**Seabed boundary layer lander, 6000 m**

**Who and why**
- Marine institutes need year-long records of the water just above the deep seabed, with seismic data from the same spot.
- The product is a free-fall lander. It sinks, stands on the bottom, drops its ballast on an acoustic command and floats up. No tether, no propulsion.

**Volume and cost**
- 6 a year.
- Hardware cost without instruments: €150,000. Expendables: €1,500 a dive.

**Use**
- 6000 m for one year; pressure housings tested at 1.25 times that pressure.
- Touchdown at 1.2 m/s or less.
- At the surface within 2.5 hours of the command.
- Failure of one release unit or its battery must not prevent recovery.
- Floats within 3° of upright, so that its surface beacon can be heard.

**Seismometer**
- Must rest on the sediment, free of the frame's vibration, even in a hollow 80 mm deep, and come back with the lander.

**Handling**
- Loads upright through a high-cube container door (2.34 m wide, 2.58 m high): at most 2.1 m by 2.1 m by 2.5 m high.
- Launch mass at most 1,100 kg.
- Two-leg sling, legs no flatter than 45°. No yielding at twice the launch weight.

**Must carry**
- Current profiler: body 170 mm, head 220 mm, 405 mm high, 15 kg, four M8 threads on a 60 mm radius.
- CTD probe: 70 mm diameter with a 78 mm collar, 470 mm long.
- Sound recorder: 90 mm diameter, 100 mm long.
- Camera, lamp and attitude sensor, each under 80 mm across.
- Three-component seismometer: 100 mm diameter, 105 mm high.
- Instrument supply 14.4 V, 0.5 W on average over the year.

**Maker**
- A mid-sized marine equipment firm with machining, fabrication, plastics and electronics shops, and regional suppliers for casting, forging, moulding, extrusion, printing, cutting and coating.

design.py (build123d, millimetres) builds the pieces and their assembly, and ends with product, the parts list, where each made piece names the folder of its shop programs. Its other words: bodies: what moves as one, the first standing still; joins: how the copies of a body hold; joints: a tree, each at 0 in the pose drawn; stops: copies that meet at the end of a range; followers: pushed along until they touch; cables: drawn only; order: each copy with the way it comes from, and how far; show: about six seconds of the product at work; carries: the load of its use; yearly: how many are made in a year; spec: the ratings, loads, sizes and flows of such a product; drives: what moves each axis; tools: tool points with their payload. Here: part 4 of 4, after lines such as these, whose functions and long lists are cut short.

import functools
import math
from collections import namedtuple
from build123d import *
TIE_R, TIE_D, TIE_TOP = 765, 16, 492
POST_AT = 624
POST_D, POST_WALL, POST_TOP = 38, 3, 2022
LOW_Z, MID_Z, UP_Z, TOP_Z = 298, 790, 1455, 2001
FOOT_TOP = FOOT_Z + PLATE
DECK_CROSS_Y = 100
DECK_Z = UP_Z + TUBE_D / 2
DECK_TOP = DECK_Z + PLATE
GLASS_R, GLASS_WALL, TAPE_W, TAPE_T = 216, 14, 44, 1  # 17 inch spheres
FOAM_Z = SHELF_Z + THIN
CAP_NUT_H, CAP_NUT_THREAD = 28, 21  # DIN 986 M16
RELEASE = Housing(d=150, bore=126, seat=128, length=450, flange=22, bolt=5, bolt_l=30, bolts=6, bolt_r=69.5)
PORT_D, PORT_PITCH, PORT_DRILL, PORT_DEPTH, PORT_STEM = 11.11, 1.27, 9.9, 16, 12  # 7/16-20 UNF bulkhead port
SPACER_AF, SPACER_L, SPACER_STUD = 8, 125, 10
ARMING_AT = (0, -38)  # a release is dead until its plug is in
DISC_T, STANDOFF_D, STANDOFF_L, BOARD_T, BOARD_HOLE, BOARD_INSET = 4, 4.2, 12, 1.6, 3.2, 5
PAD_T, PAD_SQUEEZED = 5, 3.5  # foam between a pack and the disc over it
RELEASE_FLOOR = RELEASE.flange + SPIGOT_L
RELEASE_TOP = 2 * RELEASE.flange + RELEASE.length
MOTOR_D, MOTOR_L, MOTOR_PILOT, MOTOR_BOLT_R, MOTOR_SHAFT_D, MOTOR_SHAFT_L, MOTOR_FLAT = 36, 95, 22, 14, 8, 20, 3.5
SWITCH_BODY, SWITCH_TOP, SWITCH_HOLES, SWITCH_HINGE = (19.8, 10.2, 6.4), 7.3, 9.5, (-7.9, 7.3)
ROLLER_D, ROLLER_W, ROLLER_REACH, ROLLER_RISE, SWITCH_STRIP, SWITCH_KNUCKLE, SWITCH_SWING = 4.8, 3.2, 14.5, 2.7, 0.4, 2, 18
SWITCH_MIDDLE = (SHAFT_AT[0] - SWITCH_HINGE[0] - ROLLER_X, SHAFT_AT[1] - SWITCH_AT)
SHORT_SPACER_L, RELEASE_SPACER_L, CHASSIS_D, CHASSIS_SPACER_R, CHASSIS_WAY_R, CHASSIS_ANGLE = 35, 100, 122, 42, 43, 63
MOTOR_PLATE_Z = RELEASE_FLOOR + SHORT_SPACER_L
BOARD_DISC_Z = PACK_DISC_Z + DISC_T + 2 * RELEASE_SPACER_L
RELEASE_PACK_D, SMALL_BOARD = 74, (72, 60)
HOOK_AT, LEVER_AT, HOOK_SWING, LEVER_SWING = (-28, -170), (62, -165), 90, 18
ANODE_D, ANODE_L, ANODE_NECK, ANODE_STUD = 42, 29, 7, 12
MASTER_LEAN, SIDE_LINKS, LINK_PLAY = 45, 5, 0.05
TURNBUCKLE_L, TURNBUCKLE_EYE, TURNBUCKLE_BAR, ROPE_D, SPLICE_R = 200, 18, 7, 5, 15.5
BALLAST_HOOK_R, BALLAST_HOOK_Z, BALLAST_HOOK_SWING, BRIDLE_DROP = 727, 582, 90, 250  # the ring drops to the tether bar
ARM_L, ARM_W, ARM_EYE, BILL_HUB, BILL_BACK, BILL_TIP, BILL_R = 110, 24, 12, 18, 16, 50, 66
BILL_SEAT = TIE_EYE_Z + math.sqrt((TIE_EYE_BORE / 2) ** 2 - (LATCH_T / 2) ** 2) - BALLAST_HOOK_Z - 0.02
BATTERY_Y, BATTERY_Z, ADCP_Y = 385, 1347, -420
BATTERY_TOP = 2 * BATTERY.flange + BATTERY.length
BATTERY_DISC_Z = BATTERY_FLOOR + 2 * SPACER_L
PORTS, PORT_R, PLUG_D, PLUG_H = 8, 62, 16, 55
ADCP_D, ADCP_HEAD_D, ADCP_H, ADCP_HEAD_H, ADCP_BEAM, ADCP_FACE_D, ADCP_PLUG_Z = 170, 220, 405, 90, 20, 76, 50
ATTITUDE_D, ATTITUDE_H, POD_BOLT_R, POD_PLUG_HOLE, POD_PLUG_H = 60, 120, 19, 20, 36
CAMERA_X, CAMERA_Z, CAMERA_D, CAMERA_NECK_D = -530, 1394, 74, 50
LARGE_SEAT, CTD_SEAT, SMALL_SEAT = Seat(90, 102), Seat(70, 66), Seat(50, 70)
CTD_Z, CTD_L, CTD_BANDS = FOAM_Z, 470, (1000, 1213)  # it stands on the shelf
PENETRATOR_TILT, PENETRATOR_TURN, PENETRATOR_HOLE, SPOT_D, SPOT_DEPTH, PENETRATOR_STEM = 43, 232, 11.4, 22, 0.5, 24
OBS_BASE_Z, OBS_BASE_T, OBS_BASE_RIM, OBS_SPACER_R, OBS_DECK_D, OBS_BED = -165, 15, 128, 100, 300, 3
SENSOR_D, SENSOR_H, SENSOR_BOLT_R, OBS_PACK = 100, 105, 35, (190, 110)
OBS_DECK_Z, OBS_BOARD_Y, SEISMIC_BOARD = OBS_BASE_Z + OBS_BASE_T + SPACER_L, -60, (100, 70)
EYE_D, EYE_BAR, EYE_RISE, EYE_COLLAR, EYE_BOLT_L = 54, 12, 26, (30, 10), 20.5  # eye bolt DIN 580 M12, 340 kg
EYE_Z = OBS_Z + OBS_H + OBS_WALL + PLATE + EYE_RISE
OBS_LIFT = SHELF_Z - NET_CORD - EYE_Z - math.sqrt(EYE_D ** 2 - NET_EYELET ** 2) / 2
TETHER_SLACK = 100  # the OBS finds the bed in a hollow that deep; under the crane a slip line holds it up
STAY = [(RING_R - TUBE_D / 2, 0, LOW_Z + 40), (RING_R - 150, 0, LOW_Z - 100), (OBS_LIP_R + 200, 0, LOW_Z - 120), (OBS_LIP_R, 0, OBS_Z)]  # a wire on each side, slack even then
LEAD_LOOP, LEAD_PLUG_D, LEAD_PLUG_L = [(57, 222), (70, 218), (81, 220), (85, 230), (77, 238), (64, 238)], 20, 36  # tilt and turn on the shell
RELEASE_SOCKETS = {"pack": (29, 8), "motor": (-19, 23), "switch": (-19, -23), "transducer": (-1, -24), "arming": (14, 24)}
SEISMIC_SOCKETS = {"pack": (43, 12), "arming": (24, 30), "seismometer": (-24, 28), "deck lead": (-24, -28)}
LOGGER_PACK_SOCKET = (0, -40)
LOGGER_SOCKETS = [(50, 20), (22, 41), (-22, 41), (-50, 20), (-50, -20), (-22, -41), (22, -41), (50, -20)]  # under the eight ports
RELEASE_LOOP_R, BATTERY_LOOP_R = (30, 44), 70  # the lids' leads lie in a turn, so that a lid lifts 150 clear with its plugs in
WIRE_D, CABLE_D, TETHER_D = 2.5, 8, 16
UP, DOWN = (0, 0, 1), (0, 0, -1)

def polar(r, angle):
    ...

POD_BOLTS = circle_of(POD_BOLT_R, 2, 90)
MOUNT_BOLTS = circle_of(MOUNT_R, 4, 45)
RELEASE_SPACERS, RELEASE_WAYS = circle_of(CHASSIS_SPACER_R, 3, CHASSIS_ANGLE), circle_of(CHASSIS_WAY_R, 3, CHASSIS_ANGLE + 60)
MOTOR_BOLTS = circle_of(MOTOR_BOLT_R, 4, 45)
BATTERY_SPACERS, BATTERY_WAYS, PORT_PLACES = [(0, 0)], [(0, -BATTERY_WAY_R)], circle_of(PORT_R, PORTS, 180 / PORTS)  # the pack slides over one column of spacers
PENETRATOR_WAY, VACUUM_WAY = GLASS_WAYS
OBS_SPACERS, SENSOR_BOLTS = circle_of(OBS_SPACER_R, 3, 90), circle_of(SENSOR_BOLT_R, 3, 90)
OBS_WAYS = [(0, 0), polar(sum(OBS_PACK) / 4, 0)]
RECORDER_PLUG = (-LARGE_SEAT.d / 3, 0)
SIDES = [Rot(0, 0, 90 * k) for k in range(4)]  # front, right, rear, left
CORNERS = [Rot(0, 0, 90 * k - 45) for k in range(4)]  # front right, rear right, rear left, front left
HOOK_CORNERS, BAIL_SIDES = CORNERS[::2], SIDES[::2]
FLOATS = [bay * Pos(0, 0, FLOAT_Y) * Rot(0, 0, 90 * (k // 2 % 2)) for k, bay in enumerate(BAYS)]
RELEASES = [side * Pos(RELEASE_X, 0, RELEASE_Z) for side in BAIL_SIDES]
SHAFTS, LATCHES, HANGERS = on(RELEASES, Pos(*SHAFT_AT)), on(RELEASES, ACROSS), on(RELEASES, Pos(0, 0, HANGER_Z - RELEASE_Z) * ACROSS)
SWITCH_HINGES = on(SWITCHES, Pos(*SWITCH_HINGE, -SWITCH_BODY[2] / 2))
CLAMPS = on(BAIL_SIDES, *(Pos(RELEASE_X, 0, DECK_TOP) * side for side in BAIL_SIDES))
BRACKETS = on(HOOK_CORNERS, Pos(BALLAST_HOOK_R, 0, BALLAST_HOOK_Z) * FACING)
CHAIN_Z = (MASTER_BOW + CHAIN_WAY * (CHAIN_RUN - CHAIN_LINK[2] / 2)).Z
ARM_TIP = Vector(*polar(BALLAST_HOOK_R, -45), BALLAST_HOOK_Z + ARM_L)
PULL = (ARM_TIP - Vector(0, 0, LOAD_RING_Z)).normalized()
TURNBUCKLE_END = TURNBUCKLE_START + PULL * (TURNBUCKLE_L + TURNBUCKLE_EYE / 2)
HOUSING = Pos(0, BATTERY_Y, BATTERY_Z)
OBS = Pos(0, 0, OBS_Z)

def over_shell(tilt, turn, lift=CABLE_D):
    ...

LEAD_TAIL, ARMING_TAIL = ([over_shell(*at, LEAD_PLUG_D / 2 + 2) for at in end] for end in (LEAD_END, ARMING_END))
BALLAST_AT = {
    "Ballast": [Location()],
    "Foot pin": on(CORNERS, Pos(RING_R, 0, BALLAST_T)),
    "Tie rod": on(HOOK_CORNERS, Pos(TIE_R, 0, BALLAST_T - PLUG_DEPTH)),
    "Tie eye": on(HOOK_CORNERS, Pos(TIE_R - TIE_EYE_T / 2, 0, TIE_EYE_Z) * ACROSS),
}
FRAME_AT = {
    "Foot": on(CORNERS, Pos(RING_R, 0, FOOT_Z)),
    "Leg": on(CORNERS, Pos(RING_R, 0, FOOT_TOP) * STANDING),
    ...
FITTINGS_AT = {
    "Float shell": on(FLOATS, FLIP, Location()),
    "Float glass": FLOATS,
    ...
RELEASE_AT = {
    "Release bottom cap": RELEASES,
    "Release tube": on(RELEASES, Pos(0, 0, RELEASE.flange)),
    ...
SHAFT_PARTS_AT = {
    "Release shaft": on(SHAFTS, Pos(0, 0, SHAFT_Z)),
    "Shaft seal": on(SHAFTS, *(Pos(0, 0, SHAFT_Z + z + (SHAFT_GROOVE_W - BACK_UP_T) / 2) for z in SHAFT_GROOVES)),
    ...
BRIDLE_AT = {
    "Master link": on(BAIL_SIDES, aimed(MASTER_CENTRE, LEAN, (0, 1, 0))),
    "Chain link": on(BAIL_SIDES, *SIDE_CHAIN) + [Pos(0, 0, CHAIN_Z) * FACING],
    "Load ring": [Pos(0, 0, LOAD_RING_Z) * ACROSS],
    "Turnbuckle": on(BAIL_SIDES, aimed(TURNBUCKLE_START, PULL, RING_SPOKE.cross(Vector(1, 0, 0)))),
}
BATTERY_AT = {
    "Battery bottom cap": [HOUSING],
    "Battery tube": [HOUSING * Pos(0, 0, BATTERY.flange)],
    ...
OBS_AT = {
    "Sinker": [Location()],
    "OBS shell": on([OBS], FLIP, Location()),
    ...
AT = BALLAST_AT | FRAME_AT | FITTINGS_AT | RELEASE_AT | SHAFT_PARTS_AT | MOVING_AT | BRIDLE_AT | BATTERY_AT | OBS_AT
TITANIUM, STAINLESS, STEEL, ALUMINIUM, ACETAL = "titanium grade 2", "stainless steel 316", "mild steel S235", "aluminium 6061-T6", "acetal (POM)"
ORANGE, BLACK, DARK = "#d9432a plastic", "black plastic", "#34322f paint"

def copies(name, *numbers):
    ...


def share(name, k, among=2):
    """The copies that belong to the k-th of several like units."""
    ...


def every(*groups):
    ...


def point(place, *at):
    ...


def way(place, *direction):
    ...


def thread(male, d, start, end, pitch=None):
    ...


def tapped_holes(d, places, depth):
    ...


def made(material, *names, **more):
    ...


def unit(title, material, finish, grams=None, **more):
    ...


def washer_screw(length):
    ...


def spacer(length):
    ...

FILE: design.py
STANDARD = {
    "ISO7040 M10": ["Hook nut"],
    "ISO7040 M12": ["Cheek nut", "Latch nut", "Eye nut"],
    "ISO7040 M16": ["Stud nut", "Hanger nut"],
    "ISO7040 M6": ["Lip nut"],
    "ISO7040 M8": ["Closing nut", "Deck nut", "Clamp nut", "Hook stop nut", "Latch stop nut"],
    "ISO10642 M8x80": ["Sinker screw"],
    "ISO2338 8x60": ["Cheek dowel"],
    "ISO4026 M5x6": ["Set screw"],
    "ISO4762 M12x80": ["Cheek bolt"],
    "ISO4762 M2x10": ["Switch screw"],
    "ISO4762 M3x8": ["Motor screw", "Release board screw", "Logger screw", "OBS board screw"],
    "ISO4762 M5x12": ["Pod screw", "Chassis screw", "Disc screw", "OBS deck screw"],
    "ISO4762 M5x16": ["Cover screw"],
    "ISO4762 M5x25": ["Sensor screw"],
    "ISO4762 M5x30": ["Release screw"],
    "ISO4762 M6x20": ["Lip screw"],
    "ISO4762 M6x45": ["Battery screw"],
    "ISO4762 M8x20": ["ADCP screw", "Cradle screw"],
    "ISO4762 M8x25": ["Yoke screw"],
    "ISO4762 M8x30": ["Lid screw"],
    "ISO7089 M10": ["Hook washer"],
    "ISO7089 M12": ["Latch washer"],
    "ISO7089 M16": ["Hanger washer"],
    "ISO7089 M8": ["Clamp washer", "Hook stop washer", "Latch stop washer"],
    "ORING 122x3.5": ["Release seal"],
    "ORING 186x3.5": ["Battery seal"],
    "ORING 184x5": ["Seat ring"],
    "ORING 9.5x1.5": ["Shaft seal"],
    "ROD M16x500": ["Foam stud"],
    "STANDOFF M3x12": ["Release standoff", "Logger standoff", "OBS standoff"],
}
PORT_THREAD = [thread(True, PORT_D, (0, 0, 0), (0, 0, -PORT_STEM), PORT_PITCH)]
GEAR_MOTOR, MICROSWITCH = "planetary gear motor 36 mm, 12 V 10 W, 721:1, 5 N m, 8 rpm", "subminiature microswitch with roller lever and gold contacts (SS-01GL2), 30 V 0.1 A"
LOCATOR, SPHERE, CHAIN = "USBL locator beacon, 6000 m, with its own battery", "glass instrument sphere 17 inch, 6700 m", "chain sling 8 x 32 with master links, load ring and two turnbuckles with lock nuts"
FLOAT_SPHERE = "glass flotation sphere 17 inch, 6700 m, 26 kg of lift, sold evacuated to 0.3 bar absolute, sealed, taped and pressure-tested"
THRUST_BEARING = "thrust ball bearing 51100, 10 x 24 x 9, 14 kN static"
TITANIUM_ALLOY = "titanium grade 5"  # Ti-6Al-4V, annealed
SYNTACTIC = "syntactic foam, epoxy with glass microspheres, 0.6 g/cm3, 80 MPa crush strength"
LINED_BAND = "worm-drive band clamp, 12 wide, A4, with EPDM liner"

# Screws and nuts are A4-80. Those in tapped holes are set with threadlocker; the anodes go in bare, with 15 N m, and must read under 1 ohm to their housing.
PIECES = {
    # The ballast serves one dive and keeps its mill scale. Should a tie eye ever touch the frame, the 1.9 kg a year come off 2.8 m2 of bare steel, 0.1 deep, and not off the stainless eye.
    **made(STEEL, "Ballast", "Tie rod", finish="blackened steel"),
    **made(TITANIUM, *FRAME_AT, "Ballast hook", "Hook pin", "Hook stop", "OBS lid", finish="titanium"),
    **made(TITANIUM_ALLOY, "Battery tube", "Battery bottom cap", "Battery top cap", "Release tube", "Release bottom cap", "Release top cap", finish="titanium"),
    **made(STAINLESS, "Release shaft", "Release cheek", "Release lever", "Release hook", "Yoke", "Yoke eye", "Tie eye", "Trim weight",
           "Latch pin", "Latch stop", "Hanger pin", "Hanger spacer", "Coupling", "Thrust collar", finish="stainless steel"),
    **made("phosphor bronze", "Shaft bush", "Thrust cover", "Latch bush", finish="bronze"),
    **made(ACETAL, "Foot pin", "Hook bush", "Yoke bush", "Release clamp", "Large saddle", "CTD saddle", "Small saddle", finish=BLACK),
    **made(ALUMINIUM, "Motor plate", "Chassis disc", "Battery disc", "OBS deck", "OBS base", finish="aluminium"),
    **made("HDPE", "Float shell", "OBS shell", finish=ORANGE),
    **made("HDPE", "OBS seat", finish=BLACK),
    **made("foam", "Foam quarter", finish="#dcb40a paint", grade=SYNTACTIC, grams=39600),
    **made("foam", "Release pad", "Battery pad", "OBS pad", finish="black foam"),
    **made(STEEL, "Sinker", finish=DARK),
    **made("FR4", "Release board", "Logger board", "OBS board", finish="green plastic"),
    **{name: unit(size, *(("rubber NBR", "black rubber") if "ORING" in size else (STAINLESS, "stainless steel"))) for size, names in STANDARD.items() for name in names},
    "Float screw": washer_screw(20), "Closing screw": washer_screw(20), "Clamp screw": washer_screw(50), "Clamp bolt": washer_screw(60),
    **{f"{name} grommet": unit("rubber grommet, bore 7, for a hole of 10 in sheet of 4", "rubber EPDM", "black rubber") for name in ("Release", "Battery", "OBS")},
    **{f"{name} vent": unit("pressure relief valve 7/16-20, 6000 m, opens outward at 1 bar, with face O-ring", TITANIUM, "titanium", threads=PORT_THREAD) for name in ("Release", "Battery")},
    **{name: unit(THRUST_BEARING, "bearing steel 100Cr6", "steel") for name in ("Thrust race", "Thrust seat")},
    "Back up ring": unit("scarf-cut back-up ring 9.6 x 12 x 1", "PTFE", "white plastic"),
    "Base bed": unit("silicone adhesive, laid 3 thick", "silicone", "grey rubber"),
    "Dome nut": unit("self-locking cap nut DIN 986 M16 A4", STAINLESS, "stainless steel", threads=tapped_holes(16, [(0, 0)], CAP_NUT_THREAD)),
    "Spring stack": unit("11 disc springs 31.5 x 16.3 x 1.25 A4 in series, free length 20.9, 1.2 kN at 15.5", STAINLESS, "stainless steel"),
    "Wide washer": unit("wide washer DIN 9021 M16 A4", STAINLESS, "stainless steel"),
    "Short spacer": spacer(SHORT_SPACER_L), "Release spacer": spacer(RELEASE_SPACER_L), "Battery spacer": spacer(SPACER_L), "OBS spacer": spacer(SPACER_L),
    "Float glass": unit(FLOAT_SPHERE, "glass", "clear", 17200), "Float tape": unit(FLOAT_SPHERE, "rubber", "black rubber"),
    "Lower glass": unit(SPHERE, "glass", "clear", 8600), "Upper glass": unit(SPHERE, "glass", "clear", 8600),
    "Equator tape": unit("butyl sealing tape with cover tape", "rubber", "black rubber"),
    "Penetrator": unit("glass sphere penetrator, 6700 m, 8 ways, with face O-ring and a moulded lead with two tails", TITANIUM, "titanium", threads=[thread(True, PORT_D, (0, 0, 0), (0, 0, -PENETRATOR_STEM), PORT_PITCH)]),
    "Vacuum port": unit("self-sealing vacuum port for glass spheres, 6700 m, lifts at 0.1 bar from inside, with face O-ring and cap", TITANIUM, "titanium",
                        threads=[thread(True, PORT_D, (0, 0, 0), (0, 0, -PENETRATOR_STEM), PORT_PITCH)]),
    "Penetrator nut": unit("thin nut 7/16-20 UNF", TITANIUM, "titanium", threads=[thread(False, PORT_D, (0, 0, 0), (0, 0, 6), PORT_PITCH)]),
    "Lead plug": unit("wet-mate in-line connector, 6000 m, 4 ways, with its dummy plug", "rubber EPDM", "black rubber"),
    "OBS arming plug": unit("wet-mate in-line connector, 6000 m, 2 ways, 10 A, with keyed shorting plug", "rubber EPDM", "black rubber"),
    "Ferrule": unit("swaged ferrule for 5 mm wire rope, A4, taped", STAINLESS, "blackened steel"),
    "Limit net": unit("polyester safety net, mesh 100, with taped slits and notches and a webbing hem with eyelets", "fabric", "black fabric", 900),
    "Gear motor": unit(GEAR_MOTOR, STEEL, "steel", 440, threads=tapped_holes(3, MOTOR_BOLTS, 6)), "Motor shaft": unit(GEAR_MOTOR, STEEL, "steel"),
    "Cam switch": unit(MICROSWITCH, "PBT-GF30", BLACK, 2), "Switch lever": unit(MICROSWITCH, STAINLESS, "stainless steel"),
    "Transducer": unit("ring transducer 7 to 15 kHz, 6000 m, potted on a titanium stem, with face O-ring", "PA6", BLACK, 250, threads=PORT_THREAD),
    "Anode": unit("zinc anode, 210 Ah, cast on a stainless M8 x 12 stud with a hexagon", "zinc", "zinc", threads=[thread(True, 8, (0, 0, 0), (0, 0, -ANODE_STUD))]),
    "Anode washer": unit("serrated lock washer DIN 6798 A 8.4 A4", STAINLESS, "stainless steel"),
    "Release pack": unit("primary lithium battery pack 14.4 V 26 Ah, 4 A pulse, with fuse, diodes and thermistor", "PVC", "blue plastic", 950),
    "Battery pack": unit("primary lithium battery pack 14.4 V 350 Ah with fuse, diodes and thermistor", "PVC", "blue plastic", 9000),
    "OBS pack": unit("primary lithium battery pack 14.4 V 105 Ah with fuse, diodes and thermistor", "PVC", "blue plastic", 2800),
    "Connector": unit("wet-mate bulkhead connector, titanium body, 6000 m, 4 ways, 5 A, with face O-ring and keyed plug", TITANIUM, BLACK, 70, threads=PORT_THREAD),
    "Arming plug": unit("wet-mate bulkhead connector, titanium body, 6000 m, 2 ways, 10 A, with face O-ring and keyed shorting plug", TITANIUM, BLACK, 70, threads=PORT_THREAD),
    "ADCP": unit("acoustic current profiler (ADCP) 300 kHz, 6000 m, with 4 GB recorder, 14 V 2 W", TITANIUM, DARK, 15000, threads=tapped_holes(8, MOUNT_BOLTS, 18)),
    "Attitude sensor": unit("attitude sensor, 6000 m, 14 V 0.2 W", TITANIUM, "titanium", 1000, threads=tapped_holes(5, POD_BOLTS, 10)),
    "Camera": unit("dome camera, 6000 m, with 256 GB card, 14 V 3 W", TITANIUM, DARK, 600, threads=tapped_holes(5, POD_BOLTS, -10)),
    "Lamp": unit("subsea LED lamp, 6000 m, 14 V 10 W", TITANIUM, DARK, 310, threads=tapped_holes(5, POD_BOLTS, -10)),
    "Locator": unit(LOCATOR, ALUMINIUM, "#1e1e1e paint", 3800), "Locator head": unit(LOCATOR, "PA6", "#7a1c1c plastic", 500),
    "Recorder": unit("acoustic recorder with hydrophone, 6000 m, with 2 TB of cards, 14 V 0.3 W", TITANIUM, DARK, 1800),
    "CTD": unit("CTD probe with turbidity and redox sensors, 6000 m, 14 V 0.5 W", TITANIUM, "titanium", 3500),
    "Satellite beacon": unit("satellite beacon with pressure switch and its own battery, 6000 m", TITANIUM, "titanium", 1800),
    "Flasher": unit("flasher with pressure switch and its own battery, 6000 m", TITANIUM, "titanium", 700),
    "Seismometer": unit("three-component seismometer with levelling gimbal, 14 V 0.1 W", ALUMINIUM, "aluminium", 2500, threads=tapped_holes(5, SENSOR_BOLTS, 12)),
    "Eye bolt": unit("eye bolt DIN 580 M12 A4", STAINLESS, "stainless steel", threads=[thread(True, 12, (0, 0, 0), (0, 0, -EYE_BOLT_L))]),
    **{f"{size} band": unit(LINED_BAND, STAINLESS, "stainless steel", flexible=True) for size in ("Large", "CTD", "Small")},
    **{f"{size} liner": unit(LINED_BAND, "rubber EPDM", "black rubber") for size in ("Large", "CTD", "Small")},
    **{name: unit(CHAIN, STAINLESS, "stainless steel") for name in BRIDLE_AT},
}

HANDS, ENDS = ("right", "left"), ("front", "rear")
BODIES = {"ballast": every(BALLAST_AT), "frame": every(FRAME_AT, FITTINGS_AT, RELEASE_AT, BATTERY_AT), "bridle": every(BRIDLE_AT), "obs": every(OBS_AT)}
for k, (hand, end) in enumerate(zip(HANDS, ENDS)):
    BODIES[f"{hand} shaft"] = [copy for name in SHAFT_PARTS_AT for copy in share(name, k)]
    BODIES[f"{hand} roller"] = share("Switch lever", k)
    BODIES[f"{hand} hook"] = share("Release hook", k) + share("Latch bush", 2 * k, 4)
    BODIES[f"{hand} lever"] = share("Release lever", k) + share("Latch bush", 2 * k + 1, 4)
    BODIES[f"{end} ballast hook"] = share("Ballast hook", k) + share("Hook bush", k)


def joined(how, first, second):
    return [[a, b, how] for a in first for b in second]


# All frame seams are TIG welded under argon; the ballast's are MAG welded, its stainless eyes with 309L wire.
JOINS = joined("weld", ["Ballast-1"], copies("Tie rod")) + joined("press", ["Ballast-1"], copies("Foot pin"))
JOINS += joined("weld", ["Deck-1"], copies("Cross tube", 1, 2) + copies("Lower rail", 1, 3) + copies("Cradle rod"))
JOINS += joined("weld", ["Battery plate-1"], copies("Cradle rod"))
JOINS += joined("weld", ["Tether bar-1"], copies("Shelf quarter"))
JOINS += joined("weld", ["Bar rib-1"], ["Post-2", *copies("Shelf quarter", 2, 3)]) + joined("weld", ["Bar rib-2"], ["Post-4", *copies("Shelf quarter", 4, 1)])
JOINS += [[f"Top knee-{k + 1}", f"Top rail-{n}", "weld"] for k, rails in enumerate(((1, 2), (1, 4), (3, 4), (3, 2))) for n in rails]
for k in range(4):
    n, after, before = k + 1, (k + 1) % 4 + 1, (k - 1) % 4 + 1  # side n lies between the posts before and n
    posts = copies("Post", before, n)
    JOINS += joined("weld", posts, copies("Ring quarter", n, n + 4, n + 8) + copies("Lower rail", n) + copies("Top rail", n))
    JOINS += joined("weld", copies("Leg", n), [f"{name}-{n}" for name in ("Foot", "Post", "Left strut", "Right strut")]) + joined("weld", copies("Post", n), [f"Left brace-{n}", f"Right brace-{n}"])
    JOINS += joined("weld", copies("Ring quarter", n), copies("Stub", n) + [f"Left {part}-{n}" for part in ("strut", "brace")] + [f"Right {part}-{before}" for part in ("strut", "brace")])
    JOINS += [[f"Stub-{n}", f"Stub eye-{n}", "weld"], [f"Shelf quarter-{n}", f"Ring quarter-{n + 4}", "weld"], [f"Shelf quarter-{n}", f"Shelf quarter-{after}", "weld"], [f"Lower rail-{n}", f"Ring quarter-{n + 8}", "weld"]]
    JOINS += joined("weld", copies("Upright", n), copies("Lower rail", n) + copies("Top rail", n) + share("Middle tab", k, 4))
    tabs = share("Outer tab", k, 4)
    JOINS += joined("weld", posts[:1], tabs[:2]) + joined("weld", posts[1:], tabs[2:])
    JOINS += joined("weld", copies("Top rail", n), [tabs[1], tabs[2], f"Middle tab-{2 * n - 1}"]) + joined("weld", copies("Lower rail", n), [tabs[0], tabs[3], f"Middle tab-{2 * n}"])
JOINS += joined("weld", copies("Cross tube", 1, 2), copies("Lower rail", 2, 4)) + joined("weld", copies("Cross tube", 3, 4), copies("Top rail", 2, 4) + copies("Hanger plate"))
for k in range(2):
    n = k + 1
    JOINS += joined("weld", copies("Post", 2 * k + 1), share("Hook cheek", k)) + joined("weld", copies("Hanger strut", n), [f"Top rail-{2 * n}", f"Hanger plate-{2 * k + 1}"])
    JOINS += [[f"Bail-{n}", f"Top rail-{2 * k + 1}", "weld"], [f"Tie rod-{n}", f"Tie eye-{n}", "weld"], [f"Yoke-{n}", f"Yoke eye-{n}", "weld"]]
    JOINS += joined("press", copies("Release bottom cap", n), share("Shaft bush", k) + share("Cheek dowel", k))
    JOINS += joined("press", copies("Ballast hook", n), share("Hook bush", k)) + joined("press", copies("Yoke eye", n), share("Yoke bush", k))
    JOINS += joined("press", copies("Release hook", n), share("Latch bush", 2 * k, 4)) + joined("press", copies("Release lever", n), share("Latch bush", 2 * k + 1, 4))
    JOINS += joined("press", copies("Chassis disc", 2 * n), share("Release standoff", k))  # all standoffs are self-clinching; their collars are not drawn
    JOINS += [[f"Chassis disc-{2 * n}", f"Release pad-{n}", "glue"]]
    links = [f"Master link-{n}", *copies("Chain link", *range(k * SIDE_LINKS + 1, n * SIDE_LINKS + 1)), copies("Chain link")[-1]]
    JOINS += [[a, b, "linked"] for a, b in zip(links, links[1:])] + [["Load ring-1", f"Turnbuckle-{n}", "linked"]]
JOINS += [["Load ring-1", copies("Chain link")[-1], "rests"]]
JOINS += [[tape, glass, "glue"] for tape, glass in zip(copies("Float tape"), copies("Float glass"))]
STRAPPED = [("Large", (1, 2), "Post-4", "Locator-1"), ("Large", (3, 4), "Post-1", "Recorder-1"), ("CTD", (1, 2), "Post-1", "CTD-1"), ("Small", (1, 2), "Post-3", "Satellite beacon-1"), ("Small", (3, 4), "Post-2", "Flasher-1")]
for size, numbers, post, instrument in STRAPPED:
    JOINS += joined("clamp", copies(f"{size} liner", *numbers), [post, instrument])
JOINS += joined("press", ["Battery disc-1"], copies("Logger standoff")) + joined("press", ["OBS deck-1"], copies("OBS standoff"))
JOINS += [["Battery disc-1", "Battery pad-1", "glue"], ["OBS deck-1", "OBS pad-1", "glue"]]
JOINS += [["Locator-1", "Locator head-1", "glue"]]  # the transducer comes potted onto the bought beacon
JOINS += joined("glue", ["Equator tape-1"], ["Lower glass-1", "Upper glass-1"]) + joined("glue", ["Base bed-1"], ["OBS base-1", "Lower glass-1"])

RELEASE_TURN, ASCENT = 180, 600
HOOKS_OPEN, BALLAST_OPEN = {f"{hand} hook": HOOK_SWING for hand in HANDS}, {f"{end} ballast hook": BALLAST_HOOK_SWING for end in ENDS}
JOINTS = [{"name": "ascent", "type": "slide", "on": "ballast", "moves": "frame", "at": [POST_AT, -POST_AT, FOOT_TOP], "axis": UP, "range": [0, ASCENT], "comes_out": True, "holds_by": "load",
           "after": BALLAST_OPEN},
          {"name": "bridle", "type": "slide", "on": "frame", "moves": "bridle", "at": [0, 0, CHAIN_Z], "axis": DOWN, "range": [0, BRIDLE_DROP], "loose": True, "after": HOOKS_OPEN},  # it only lies in the two hooks
          {"name": "tether", "type": "cord", "on": "frame", "moves": "obs", "at": [0, 0, FOAM_Z], "axis": DOWN, "range": [-OBS_LIFT, TETHER_SLACK], "holds_by": "load",
           "after": {**BALLAST_OPEN, "ascent": ASCENT}}]  # on a level bed its slack comes out as the lander rises
STOPS, FOLLOWERS, DRIVES = [{"joint": "tether", "at": -OBS_LIFT, "between": ["Eye bolt-1", "Limit net-1"]}], [], []
for k, (hand, end) in enumerate(zip(HANDS, ENDS)):
    n, latch, bracket = k + 1, LATCHES[k], BRACKETS[k]
    JOINTS += [
        {"name": f"{hand} shaft", "type": "hinge", "on": "frame", "moves": f"{hand} shaft", "at": point(SHAFTS[k], 0, 0, 0), "axis": UP, "range": [0, 2 * RELEASE_TURN]},
        {"name": f"{hand} roller", "type": "hinge", "on": "frame", "moves": f"{hand} roller", "at": point(SWITCH_HINGES[k], 0, 0, 0), "axis": DOWN, "range": [0, SWITCH_SWING]},
        {"name": f"{hand} lever", "type": "hinge", "on": "frame", "moves": f"{hand} lever", "at": point(latch, *LEVER_AT, 0), "axis": way(latch, *UP), "range": [0, LEVER_SWING],
         "after": {f"{hand} shaft": RELEASE_TURN}, "holds_by": [f"Release lever-{n}", f"Release shaft-{n}"]},
        {"name": f"{hand} hook", "type": "hinge", "on": "frame", "moves": f"{hand} hook", "at": point(latch, *HOOK_AT, 0), "axis": way(latch, *DOWN), "range": [0, HOOK_SWING],
         "after": {f"{hand} shaft": RELEASE_TURN, f"{hand} lever": LEVER_SWING}, "holds_by": [f"Release hook-{n}", f"Release lever-{n}"]},
        {"name": f"{end} ballast hook", "type": "hinge", "on": "frame", "moves": f"{end} ballast hook", "at": point(bracket, 0, 0, 0), "axis": way(bracket, *DOWN), "range": [0, BALLAST_HOOK_SWING],
         "holds_by": "load"}]
    STOPS += [{"joint": f"{hand} lever", "at": LEVER_SWING, "between": [f"Release lever-{n}", f"Latch stop-{2 * n}"]},
              {"joint": f"{hand} hook", "at": HOOK_SWING, "between": [f"Release hook-{n}", f"Latch stop-{2 * n - 1}"]},
              {"joint": f"{end} ballast hook", "at": 0, "between": [f"Ballast hook-{n}", f"Tie eye-{n}"]},
              {"joint": f"{end} ballast hook", "at": BALLAST_HOOK_SWING, "between": [f"Ballast hook-{n}", f"Hook stop-{n}"]}]
    FOLLOWERS += [{"joint": f"{hand} roller", "between": [f"Switch lever-{n}", f"Coupling-{n}"], "toward": -1}]
    DRIVES += [{"joint": f"{hand} shaft", "by": [f"Gear motor-{n}", f"Motor shaft-{n}"], "rated": 5, "peak": 10, "speed": 48, "brake": False}]


def cable(d, finish, body, place, *corners, last_on=None):
    """A run through these corners, each rounded to three diameters or more."""
    corners = [Vector(point(place, *corner)) for corner in corners]
    legs = [(b - a).normalized() for a, b in zip(corners, corners[1:])]
    through = [(corners[0], legs[0])]
    for corner, into, out in zip(corners[1:], legs, legs[1:]):
        cut = max(3.1 * d * math.tan(math.radians(into.get_angle(out)) / 2), d)
        through += [(corner - into * cut, into), (corner + out * cut, out)]
    through += [(corners[-1], legs[-1])]
    bodies = [body] * (len(through) - 1) + [last_on or body]
    return {"d": d, "finish": finish, "through": [[on_body, [round(v, 2) for v in at], [round(v, 3) for v in along]] for on_body, (at, along) in zip(bodies, through)]}


def wire(body, place, start, socket, board_z, arch_z, finish="red plastic"):
    """Up from start, over, and down into a socket."""
    return cable(WIRE_D, finish, body, place, *start, (*start[-1][:2], arch_z), (*socket, arch_z), (*socket, board_z))


def service_loop(place, socket, board_z, r, first, turn, heights, port_at, port_z, finish):
    """From a socket up to a turn of slack under the lid, and on into its port."""
    low, high = (board_z + height for height in heights)
    coil = [(*polar(r, first + angle), low + (high - low) * angle / turn) for angle in range(0, turn + 1, 45)]
    return cable(WIRE_D, finish, "frame", place, (*socket, board_z), (*socket, low), *coil, (*port_at, high), (*port_at, port_z))


# Rails. Each release: its own 14.4 V 26 Ah pack on J1, a 2 A fuse, and the arming plug on J5, which cuts everything.
#   Listening takes 0.7 mA at 3.3 V: the controller and both bridges sleep until the tone detector wakes them. That is 6 Ah a year, and 12 in the rated two.
#   H-bridge (3.6 A) on J2 to the gear motor (0.85 A, limited to 1.9 A, 4 s); the cam switch's make contact on J3 (1 mA, only while released). No brake, no encoder.
#   A second bridge and a transformer answer through the transducer on J4 with 18 W (1.5 A for 10 ms; 183 dB): range, battery, locked or released.
#   The shaft asks 1.3 N m at 6000 m with the ballast on, and 9 N m under the full 2500 kg.
# Battery housing: 14.4 V pack, 3 A fuse, through the arming plug on port 2, which cuts everything; 3.3 V for the logger.
#   Switched, fused outlets with a serial pair and a TVS array each: port 1 lamp 0.7 A, 4 camera 0.2 A, 5 ADCP 0.15 A, 6 attitude sensor, 7 recorder, 8 CTD; port 3 is spare, under a dummy plug.
#   Camera and recorder keep their pictures and sound on their own cards; the logger's 32 GB card takes the rest, 60 MB a year.
# OBS: its own 14.4 V 105 Ah pack and a 0.5 A fuse, through J5 and two ways of the penetrator to the arming plug outside the sphere, which cuts everything: it is stored and shipped dead.
#   Seismometer on J2 (7 mA); 5 mA at 3.3 V from a step-down converter: 74 Ah a year. The deck lead (clock and data) on J3 has a tail of its own, so the clock is set with the plug in.
# Locator, satellite beacon and flasher run on their own cells. There is no stop button.
# The leads are tied to the deck and the tubes every 150 mm; the ties are not drawn
CABLES = []
SOCKET_Z = BOARD_DISC_Z + STANDOFF_L + BOARD_T

for release in RELEASES:
    arch, port_z = SOCKET_Z + 18, RELEASE_TOP - PORT_STEM
    CABLES += [wire("frame", release, [(*polar(RELEASE_PACK_D / 2 + WIRE_D / 2, CHASSIS_ANGLE - 60), BOARD_DISC_Z - 40), (*RELEASE_WAYS[2], BOARD_DISC_Z - 15)], RELEASE_SOCKETS["pack"], SOCKET_Z, arch),
               wire("frame", release, [(*RELEASE_WAYS[0], MOTOR_PLATE_Z + DISC_T + MOTOR_L)], RELEASE_SOCKETS["motor"], SOCKET_Z, arch),
               wire("frame", release, [(*SWITCH_MIDDLE, MOTOR_PLATE_Z - SWITCH_BODY[2]), (*SWITCH_MIDDLE, RELEASE_FLOOR + 18), (*RELEASE_WAYS[1], RELEASE_FLOOR + 18)], RELEASE_SOCKETS["switch"], SOCKET_Z, arch, "yellow plastic"),
               service_loop(release, RELEASE_SOCKETS["transducer"], SOCKET_Z, RELEASE_LOOP_R[0], 25, 405, (28, 40), (0, 0), port_z, BLACK),
               service_loop(release, RELEASE_SOCKETS["arming"], SOCKET_Z, RELEASE_LOOP_R[1], 100, 315, (23, 38), (ARMING_AT[0], -ARMING_AT[1]), port_z, "red plastic")]
LOGGER_Z = BATTERY_DISC_Z + STANDOFF_L + BOARD_T
CABLES += [wire("frame", HOUSING, [(*BATTERY_WAYS[0], BATTERY_DISC_Z - PAD_SQUEEZED)], LOGGER_PACK_SOCKET, LOGGER_Z, LOGGER_Z + 17)]
CABLES += [service_loop(HOUSING, socket, LOGGER_Z, BATTERY_LOOP_R, 360 * (k + 1.5) / PORTS, 270, (21, 38), at, BATTERY_TOP - PORT_STEM, "grey plastic")
           for k, (socket, at) in enumerate(zip(LOGGER_SOCKETS, PORT_PLACES))]


def lead(port_number, drop, *corners):
    """From a plug on the battery housing, over and down its front, then through the corners."""
    (x, y), top = PORT_PLACES[port_number - 1], BATTERY_Z + BATTERY_TOP + PLUG_H
    return cable(CABLE_D, "black rubber", "frame", Location(), (x, BATTERY_Y + y, top), (x, BATTERY_Y + y, top + 34), (*drop, top + 34), (*drop, corners[0][2]), *corners)


RUN_Z, POD_TOP, CTD_X, RECORDER_AT = DECK_TOP + CABLE_D / 2 + 0.5, DECK_Z + POD_PLUG_H, POST_AT - CTD_SEAT.offset, point(AT["Recorder"][0], *RECORDER_PLUG, -POD_PLUG_H)
CABLES += [lead(number, (s * 95, 290), (s * 95, DECK_CROSS_Y, RUN_Z), (-s * (CAMERA_X + 150), DECK_CROSS_Y, RUN_Z), (-s * (CAMERA_X + 60), DECK_CROSS_Y - 40, POD_TOP + 40),
                (-s * CAMERA_X, 0, POD_TOP + 40), (-s * CAMERA_X, 0, POD_TOP)) for number, s in ((1, 1), (4, -1))]
CABLES += [lead(5, (-60, 262), (-60, -140, RUN_Z), (0, -210, DECK_TOP + ADCP_PLUG_Z), (0, ADCP_D / 2 + POD_PLUG_H + ADCP_Y, DECK_TOP + ADCP_PLUG_Z)),
           lead(6, (-20, 255), (0, 0, DECK_TOP + ATTITUDE_H + 80), (0, 0, DECK_TOP + ATTITUDE_H + POD_PLUG_H)),
           lead(7, (20, 255), (20, 130, RUN_Z), (48, 70, RUN_Z), (48, -108, RUN_Z), (584, -108, RUN_Z), (584, -540, RUN_Z), (602, -598, RUN_Z + 40), (602, -598, RECORDER_AT[2] - 110),
                (*RECORDER_AT[:2], RECORDER_AT[2] - 30), RECORDER_AT),
           lead(8, (60, 262), (60, -97, RUN_Z), (598, -97, RUN_Z), (598, -540, RUN_Z), (598, -560, UP_Z - 50), (CTD_X, -POST_AT, CTD_Z + CTD_L + 60), (CTD_X, -POST_AT, CTD_Z + CTD_L + POD_PLUG_H / 2))]
OBS_SOCKETS, OBS_SOCKET_Z = {name: (x, y + OBS_BOARD_Y) for name, (x, y) in SEISMIC_SOCKETS.items()}, OBS_DECK_Z + STANDOFF_L + BOARD_T
CABLES += [wire("obs", OBS, [(*OBS_WAYS[1], OBS_DECK_Z - PAD_SQUEEZED)], OBS_SOCKETS["pack"], OBS_SOCKET_Z, OBS_SOCKET_Z + 24),
           wire("obs", OBS, [(*OBS_WAYS[0], OBS_BASE_Z + OBS_BASE_T + SENSOR_H)], OBS_SOCKETS["seismometer"], OBS_SOCKET_Z, OBS_SOCKET_Z + 24, "yellow plastic"),
           *(cable(WIRE_D, finish, "obs", OBS, (*OBS_SOCKETS[name], OBS_SOCKET_Z), (*OBS_SOCKETS[name], 40), *(tuple(PENETRATOR_WAY * r + Vector(*polar(s * WIRE_D / 2, PENETRATOR_TURN + 90))) for r in (150, GLASS_R - GLASS_WALL - 10)))
             for name, finish, s in (("deck lead", "grey plastic", -1), ("arming", "red plastic", 1))),
           cable(CABLE_D, "black rubber", "obs", OBS, tuple(PENETRATOR_WAY * (GLASS_R + 12)), over_shell(PENETRATOR_TILT, PENETRATOR_TURN, 41),
                 *(over_shell(*at) for at in LEAD_LOOP), *LEAD_TAIL),
           cable(CABLE_D, "black rubber", "obs", OBS, over_shell(*LEAD_LOOP[-2]), *ARMING_TAIL)]
# The ballast ropes are of HMPE fibre (25 kN). Each is spliced through its hook's arm in a chafe sleeve, 36 wide between the cheeks.
ACROSS_PULL, THROAT, BIGHT = Vector(*polar(SPLICE_R, 45), 0), ARM_TIP - PULL * ARM_L, ARM_TIP - PULL * SPLICE_R
for side, end in zip(BAIL_SIDES, ENDS):
    splice = ((BIGHT + ACROSS_PULL, PULL), (ARM_TIP, -ACROSS_PULL), (BIGHT - ACROSS_PULL, -PULL), (THROAT, -PULL))
    CABLES += [cable(ROPE_D, "grey plastic", "bridle", side, tuple(TURNBUCKLE_END + PULL * TURNBUCKLE_BAR), tuple(THROAT), last_on=f"{end} ballast hook")]
    CABLES[-1]["through"] += [[f"{end} ballast hook", point(side, *at), way(side, *along)] for at, along in splice]
# The tether is an elastic mooring cord of polyether polyurethane (10 N/mm, breaks at 7 kN), spliced round the bar and through the eye bolt; its slack lies in a bight on the lid.
CABLES += [cable(TETHER_D, "black rubber", "obs", Location(), (0, 0, FOAM_Z), (0, 0, EYE_Z + 107), (90, 0, EYE_Z + 95), (90, 0, EYE_Z), (0, 0, EYE_Z))]
CABLES[-1]["through"][0][0] = "frame"
CABLES += [cable(ROPE_D, "blackened steel", "frame", side, *STAY, last_on="obs") for side in BAIL_SIDES]


def put(names, come=None, travel=60, **more):
    return {"put": [names] if isinstance(names, str) else names, **({"from": list(come), "travel": travel} if come else {}), **more}


def route(*legs):
    return [[round(v * length, 2) for v in direction] for direction, length in legs]


def group(name, *steps):
    return {"group": name, "steps": list(steps)}


HIGH = POST_TOP + 200
OUTWARD = [way(side, 0, -1, 0) for side in SIDES]
ORDER = [
    group("deck ladder", put("Lower rail-4"), put(copies("Cross tube", 1, 2), OUTWARD[1]), put("Lower rail-2", OUTWARD[1]), put("Ring quarter-10", OUTWARD[1], 320), put("Ring quarter-12", OUTWARD[3], 320)),
    *(group(f"{end} rail", put(f"Lower rail-{n}"), put(f"Ring quarter-{n + 8}", OUTWARD[n - 1], 320)) for end, n in zip(ENDS, (1, 3))),
    group("top ladder", put("Top rail-4"), put([*copies("Cross tube", 3, 4), "Hanger strut-2"], OUTWARD[1]), put("Top rail-2", OUTWARD[1]), put("Hanger strut-1", path=route((OUTWARD[3], 30), (UP, 60))), put(copies("Hanger plate"), UP)),
    group("cradle", put("Battery plate-1"), put(copies("Cradle rod"), UP), put("Deck-1", UP)),
    group("frame",
          put(copies("Foot")), put(copies("Leg"), UP), put(copies("Post"), UP), put(copies("Left strut"), UP, HIGH), put(copies("Right strut"), UP, HIGH), put(copies("Ring quarter", 1, 2, 3, 4), UP, HIGH),
          put(copies("Stub"), UP, HIGH), put(copies("Stub eye"), UP, HIGH), put(copies("Hook cheek"), UP, HIGH), put(copies("Left brace"), UP, HIGH), put(copies("Right brace"), UP, HIGH),
          put(copies("Ring quarter", 5, 6, 7, 8), UP, HIGH), put(copies("Bar rib"), UP, HIGH), *(put(shelf, UP, HIGH) for shelf in copies("Shelf quarter")), put("Tether bar-1", UP, HIGH),
          *(put(f"@{name}", UP, HIGH) for name in ("deck ladder", "front rail", "rear rail", "cradle")), put(copies("Upright"), UP, HIGH),
          put("@top ladder", UP), put(copies("Top rail", 1, 3), UP, 300), put(copies("Bail"), UP, 300),
          *(put(knee, path=route((way(CORNERS[-k], -1, 0, 0), 27), (UP, 300))) for k, knee in enumerate(copies("Top knee"))),
          *(put(share("Outer tab", k, 4) + share("Middle tab", k, 4), path=route((OUTWARD[k], 20), (UP, 30), (OUTWARD[k], 320))) for k in range(4))),
]
for k, hand in enumerate(HANDS):
    own, out, back = lambda name: share(name, k), way(RELEASES[k], 1, 0, 0), way(RELEASES[k], -1, 0, 0)
    spacers, seals, screws, discs, pins, ways = map(own, ("Release spacer", "Release seal", "Release screw", "Chassis disc", "Latch bush", "Release grommet"))
    ORDER += [
        group(f"{hand} shaft", put(own("Release shaft")), put(own("Back up ring"), in_place="opened"), put(own("Shaft seal"), UP, 80)),
        group(f"{hand} drive", put(own("Motor plate")), put(ways[:2], UP), put(own("Gear motor") + own("Motor shaft"), UP), put(own("Motor screw"), DOWN), put(own("Cam switch") + own("Switch lever"), DOWN), put(own("Switch screw"), DOWN)),
        group(f"{hand} board", put(discs[1]), put(own("Release standoff") + ways[5:], DOWN), put(own("Release pad"), DOWN), put(own("Release board"), UP), put(own("Release board screw"), UP)),
        group(f"{hand} yoke", put(own("Yoke")), put(own("Yoke eye"), UP), put(own("Yoke bush")[0], out), put(own("Yoke bush")[1], back)),
        group(f"{hand} lid", put(own("Release top cap")), put(seals[2:], DOWN), put(own("Transducer") + own("Release vent") + own("Arming plug"), UP), put(f"@{hand} yoke", UP, 100), put(own("Yoke screw"), UP, 220)),
        group(f"{hand} hook", put(own("Release hook")), put(pins[0], out), put(pins[1], back)),
        group(f"{hand} lever", put(own("Release lever")), put(pins[2], out), put(pins[3], back)),
        group(f"{hand} release",
              put(own("Release bottom cap")), put(own("Shaft bush"), DOWN), put(f"@{hand} shaft", DOWN, 120), put(own("Thrust collar"), UP), put(own("Thrust race") + own("Thrust seat"), UP),
              put(own("Thrust cover"), UP), put(own("Cover screw"), UP), put(own("Coupling"), UP), put(seals[:2], UP, 80),
              put(own("Short spacer"), UP), put(f"@{hand} drive", UP), put(own("Set screw"), out, 100), put(spacers[:3], UP, 120), put(discs[0], UP), put(ways[2:5], UP), put(own("Release pack"), UP),
              put(spacers[3:6], UP, 280), put(spacers[6:], UP, 150), put(f"@{hand} board", UP), put(own("Chassis screw"), UP),
              put(own("Release tube"), UP, 500), put(screws[:RELEASE.bolts], DOWN, 100), put(f"@{hand} lid", UP), put(screws[RELEASE.bolts:], UP, 260),
              put(own("Cheek dowel"), out, 130), *(put(cheek, path=route((side, 12), (DOWN, 60))) for cheek, side in zip(own("Release cheek"), (out, back))),
              put(own("Cheek bolt"), out, 130), put(own("Cheek nut"), back),
              put(f"@{hand} hook", DOWN, 80), put(f"@{hand} lever", way(RELEASES[k], 0, 1, 0), 80), put(own("Latch pin") + own("Latch stop"), out, 130),
              put(own("Latch washer") + own("Latch stop washer"), back), put(own("Latch nut") + own("Latch stop nut"), back), put(own("Anode washer"), out), put(own("Anode"), out)),
        group(f"{ENDS[k]} ballast hook", put(own("Ballast hook")), put(own("Hook bush")[0], way(BRACKETS[k], *UP)), put(own("Hook bush")[1], way(BRACKETS[k], *DOWN))),
    ]
ORDER += [
    group("logger", put("Battery disc-1"), put(every(["Logger standoff", "Battery grommet"]), DOWN), put("Battery pad-1", DOWN)),
    group("battery lid", put("Battery top cap-1"), put(share("Battery seal", 1), DOWN), put(every(["Connector", "Battery vent"]), UP)),
    group("battery", put("Battery bottom cap-1"), put(share("Battery seal", 0), UP), *(put(name, UP) for name in copies("Battery spacer")), put("Battery pack-1", UP, 400),
          put("@logger", UP), put(copies("Disc screw"), UP), put("Logger board-1", UP), put(copies("Logger screw"), UP),
          put("Battery tube-1", UP, 500), put(share("Battery screw", 0), DOWN), put("@battery lid", UP), put(share("Battery screw", 1), UP, 100)),
    group("obs deck", put("OBS deck-1"), put(every(["OBS standoff", "OBS grommet"]), DOWN), put("OBS pad-1", DOWN), put("OBS board-1", UP), put(copies("OBS board screw"), UP)),
    group("obs core", put("OBS base-1"), put("Seismometer-1", UP), put(copies("Sensor screw"), DOWN), put("OBS pack-1", UP, 130), put(copies("OBS spacer"), UP, 150), put("@obs deck", UP), put(copies("OBS deck screw"), UP)),
    group("obs dome", put("Upper glass-1"), put("Penetrator-1", way(AT["Penetrator"][0], *UP)), put("Penetrator nut-1", way(AT["Penetrator"][0], *DOWN), 300),
          put("Vacuum port-1", way(AT["Vacuum port"][0], *UP)), put("Penetrator nut-2", way(AT["Vacuum port"][0], *DOWN), 300)),
    group("obs sphere", put("Lower glass-1"), put("Base bed-1", in_place="poured"), put("@obs core", UP, 200), put("@obs dome", UP), put("Equator tape-1", in_place="wound")),  # drawn down and leak-tested before it is taped
    group("obs hat", put("OBS shell-2"), put("OBS seat-2", DOWN, 300), put("Seat ring-2", DOWN, 300), put("OBS lid-1", UP), put(copies("Lid screw"), UP), put("Eye bolt-1", UP), put("Eye nut-1", DOWN, 300)),
    group("obs", put("Sinker-1"), put("OBS shell-1", UP), put("OBS seat-1", UP, 300), put(copies("Sinker screw"), DOWN, 80), put("Seat ring-1", UP, 300),
          put("@obs sphere", UP, 250), put("@obs hat", UP, 250), put(copies("Lip screw"), UP, 350), put(copies("Lip nut"), DOWN, 350), put("Lead plug-1", Vector(LEAD_TAIL[1]).normalized()),
          put("OBS arming plug-1", Vector(ARMING_TAIL[1]).normalized())),
    *(group(f"float {k + 1}", put(f"Float shell-{2 * k + 1}"), put([f"Float glass-{k + 1}", f"Float tape-{k + 1}"], OUTWARD[k // 2], 300), put(f"Float shell-{2 * k + 2}", OUTWARD[k // 2], 300),
            put(share("Closing screw", k, len(FLOATS)), OUTWARD[k // 2], 300), put(share("Closing nut", k, len(FLOATS)), OUTWARD[k // 2 - 2], 300)) for k in range(len(FLOATS))),
    group("lander",
          put("@frame"), *(put(f"Foam quarter-{k + 1}", OUTWARD[k], 520) for k in range(4)), put("Limit net-1", in_place="tied"), put(copies("Foam stud"), DOWN, 1250),
          *(put(share(name, k, among), path=route((UP, 40), (OUTWARD[k], 400))) for name, among in (("Wide washer", 8), ("Dome nut", 4)) for k in range(4)), put(share("Wide washer", 1), DOWN, 800),
          *(put(weight, DOWN, 800) for weight in copies("Trim weight")), put(copies("Spring stack"), DOWN, 800), put(copies("Stud nut"), DOWN, 800),
          put("Attitude sensor-1", UP, 800), put("ADCP-1", UP, 800), put(copies("Pod screw", 1, 2) + copies("ADCP screw"), DOWN, 100), put(["Camera-1", "Lamp-1"], DOWN, 100),
          put(copies("Pod screw", 3, 4, 5, 6), path=route((UP, 60), (OUTWARD[0], 100), (UP, 700))),
          *(step for k, hand in enumerate(HANDS) for step in (
              put(f"@{hand} release", UP, 1000), put(share("Hanger spacer", k), UP), put(share("Hanger pin", k), path=route((OUTWARD[3 - 2 * k], 212), (UP, 80))),
              put(share("Hanger washer", k), OUTWARD[2 * k + 1]), put(share("Hanger nut", k), OUTWARD[2 * k + 1]),
              *(put(half, path=route((way(place, 0, 1, 0), 90), (UP, 240), (OUTWARD[2 * k + 1], 800))) for half, place in zip(share("Release clamp", k), CLAMPS[2 * k:])),
              put(share("Clamp bolt", k), path=route((OUTWARD[2 - 2 * k], 120), (UP, 240), (OUTWARD[2 * k + 1], 800))),
              *(put(share(name, k), path=route((OUTWARD[2 * k], 120), (UP, 240), (OUTWARD[2 * k + 1], 800))) for name in ("Clamp washer", "Clamp nut")))),
          put(copies("Clamp screw"), UP, 100), put(copies("Deck nut"), DOWN, 200), put("@battery", UP, 900), put(copies("Cradle screw"), DOWN),
          *(put(copies(f"{size} saddle", *numbers), path=route((way(AT[f"{size} saddle"][numbers[0] - 1], 1, 0, 0), 90), (OUTWARD[0], 400) if size == "CTD" else (UP, 500))) for size, numbers, _, _ in STRAPPED),
          put(["Locator-1", "Locator head-1"], UP, 500), put(["Recorder-1", "Satellite beacon-1", "Flasher-1"], UP, 400),
          put("CTD-1", path=route((OUTWARD[3], 12), (OUTWARD[0], 320))), put(every([f"{size} {part}" for size in ("Large", "Small", "CTD") for part in ("liner", "band")]), in_place="wound"),
          *(put(names, path=route((OUTWARD[k], 80), (UP, 14), (OUTWARD[k], 450))) for k in range(4)
            for names in (f"@float {2 * k + 1}", f"@float {2 * k + 2}", share("Float screw", k, 4)))),
    put("Ballast-1"), put(copies("Tie rod"), UP), put(copies("Tie eye"), UP), put(copies("Foot pin"), UP), put("@obs", UP, 600), put("@lander", UP, 700),
    *(step for k, end in enumerate(ENDS) for step in (
        put(f"@{end} ballast hook", way(BRACKETS[k], -1, 0, 0), 120), put(share("Hook pin", k), way(BRACKETS[k], *UP), 120), put(share("Hook stop", k), way(BRACKETS[k], *DOWN), 120),
        put(share("Hook washer", k), way(BRACKETS[k], *DOWN)), put(share("Hook nut", k), way(BRACKETS[k], *DOWN)), put(share("Hook stop washer", k), way(BRACKETS[k], *UP)), put(share("Hook stop nut", k), way(BRACKETS[k], *UP)))),
    *(put(link, in_place="threaded") for link in every(BRIDLE_AT)), put(copies("Ferrule"), in_place="threaded"),
]

LANDER_GRAMS, BALLAST_GRAMS = 563730, 340000
# Crane and rigging are chosen for the launch weight as built, 997 kg: 657 of lander, whose OBS weighs 60 against the budget's 30, and 340 of ballast.
SLING_NEWTONS, SLING_ANGLE = 11500, 60  # in each leg to the crane's hook, at twice that weight
LINK_PATH = [(30, 12), (60, 34), (HOOK_SWING, 90)]
product = {
    "name": "Seabed boundary layer monitoring lander",
    "yearly": 6,
    "pieces": PIECES, "bodies": BODIES, "joins": JOINS, "joints": JOINTS, "stops": STOPS, "followers": FOLLOWERS, "drives": DRIVES, "cables": CABLES, "order": ORDER,
    "tools": [{"on": f"Ballast hook-{k + 1}", "at": point(bracket, TIE_R - BALLAST_HOOK_R, BILL_SEAT, 0), "payload_kg": BALLAST_GRAMS / 2000} for k, bracket in enumerate(BRACKETS)],
    "carries": [{"on": [bail], "newtons": SLING_NEWTONS, "way": way(side, 0, *polar(1, SLING_ANGLE))} for bail, side in zip(copies("Bail"), BAIL_SIDES)],
    "show": [{"move": {"tether": -OBS_LIFT}, "seconds": 0.5}, {"move": {"tether": 0}, "seconds": 0.8},
             {"move": {f"{hand} shaft": RELEASE_TURN for hand in HANDS}, "seconds": 1.2}, {"move": {f"{hand} lever": LEVER_SWING for hand in HANDS}, "seconds": 0.4},
             *({"move": {**dict.fromkeys(HOOKS_OPEN, angle), "bridle": drop}, "seconds": 0.15, "steady": True} for angle, drop in LINK_PATH),
             {"move": {"bridle": BRIDLE_DROP, **BALLAST_OPEN}, "seconds": 0.7},
             {"move": {"ascent": ASCENT, "tether": TETHER_SLACK}, "seconds": 2}],
    "spec": {"size": [1800, 1800, 2250], "grams": LANDER_GRAMS + BALLAST_GRAMS, "volts": 14.4},
}
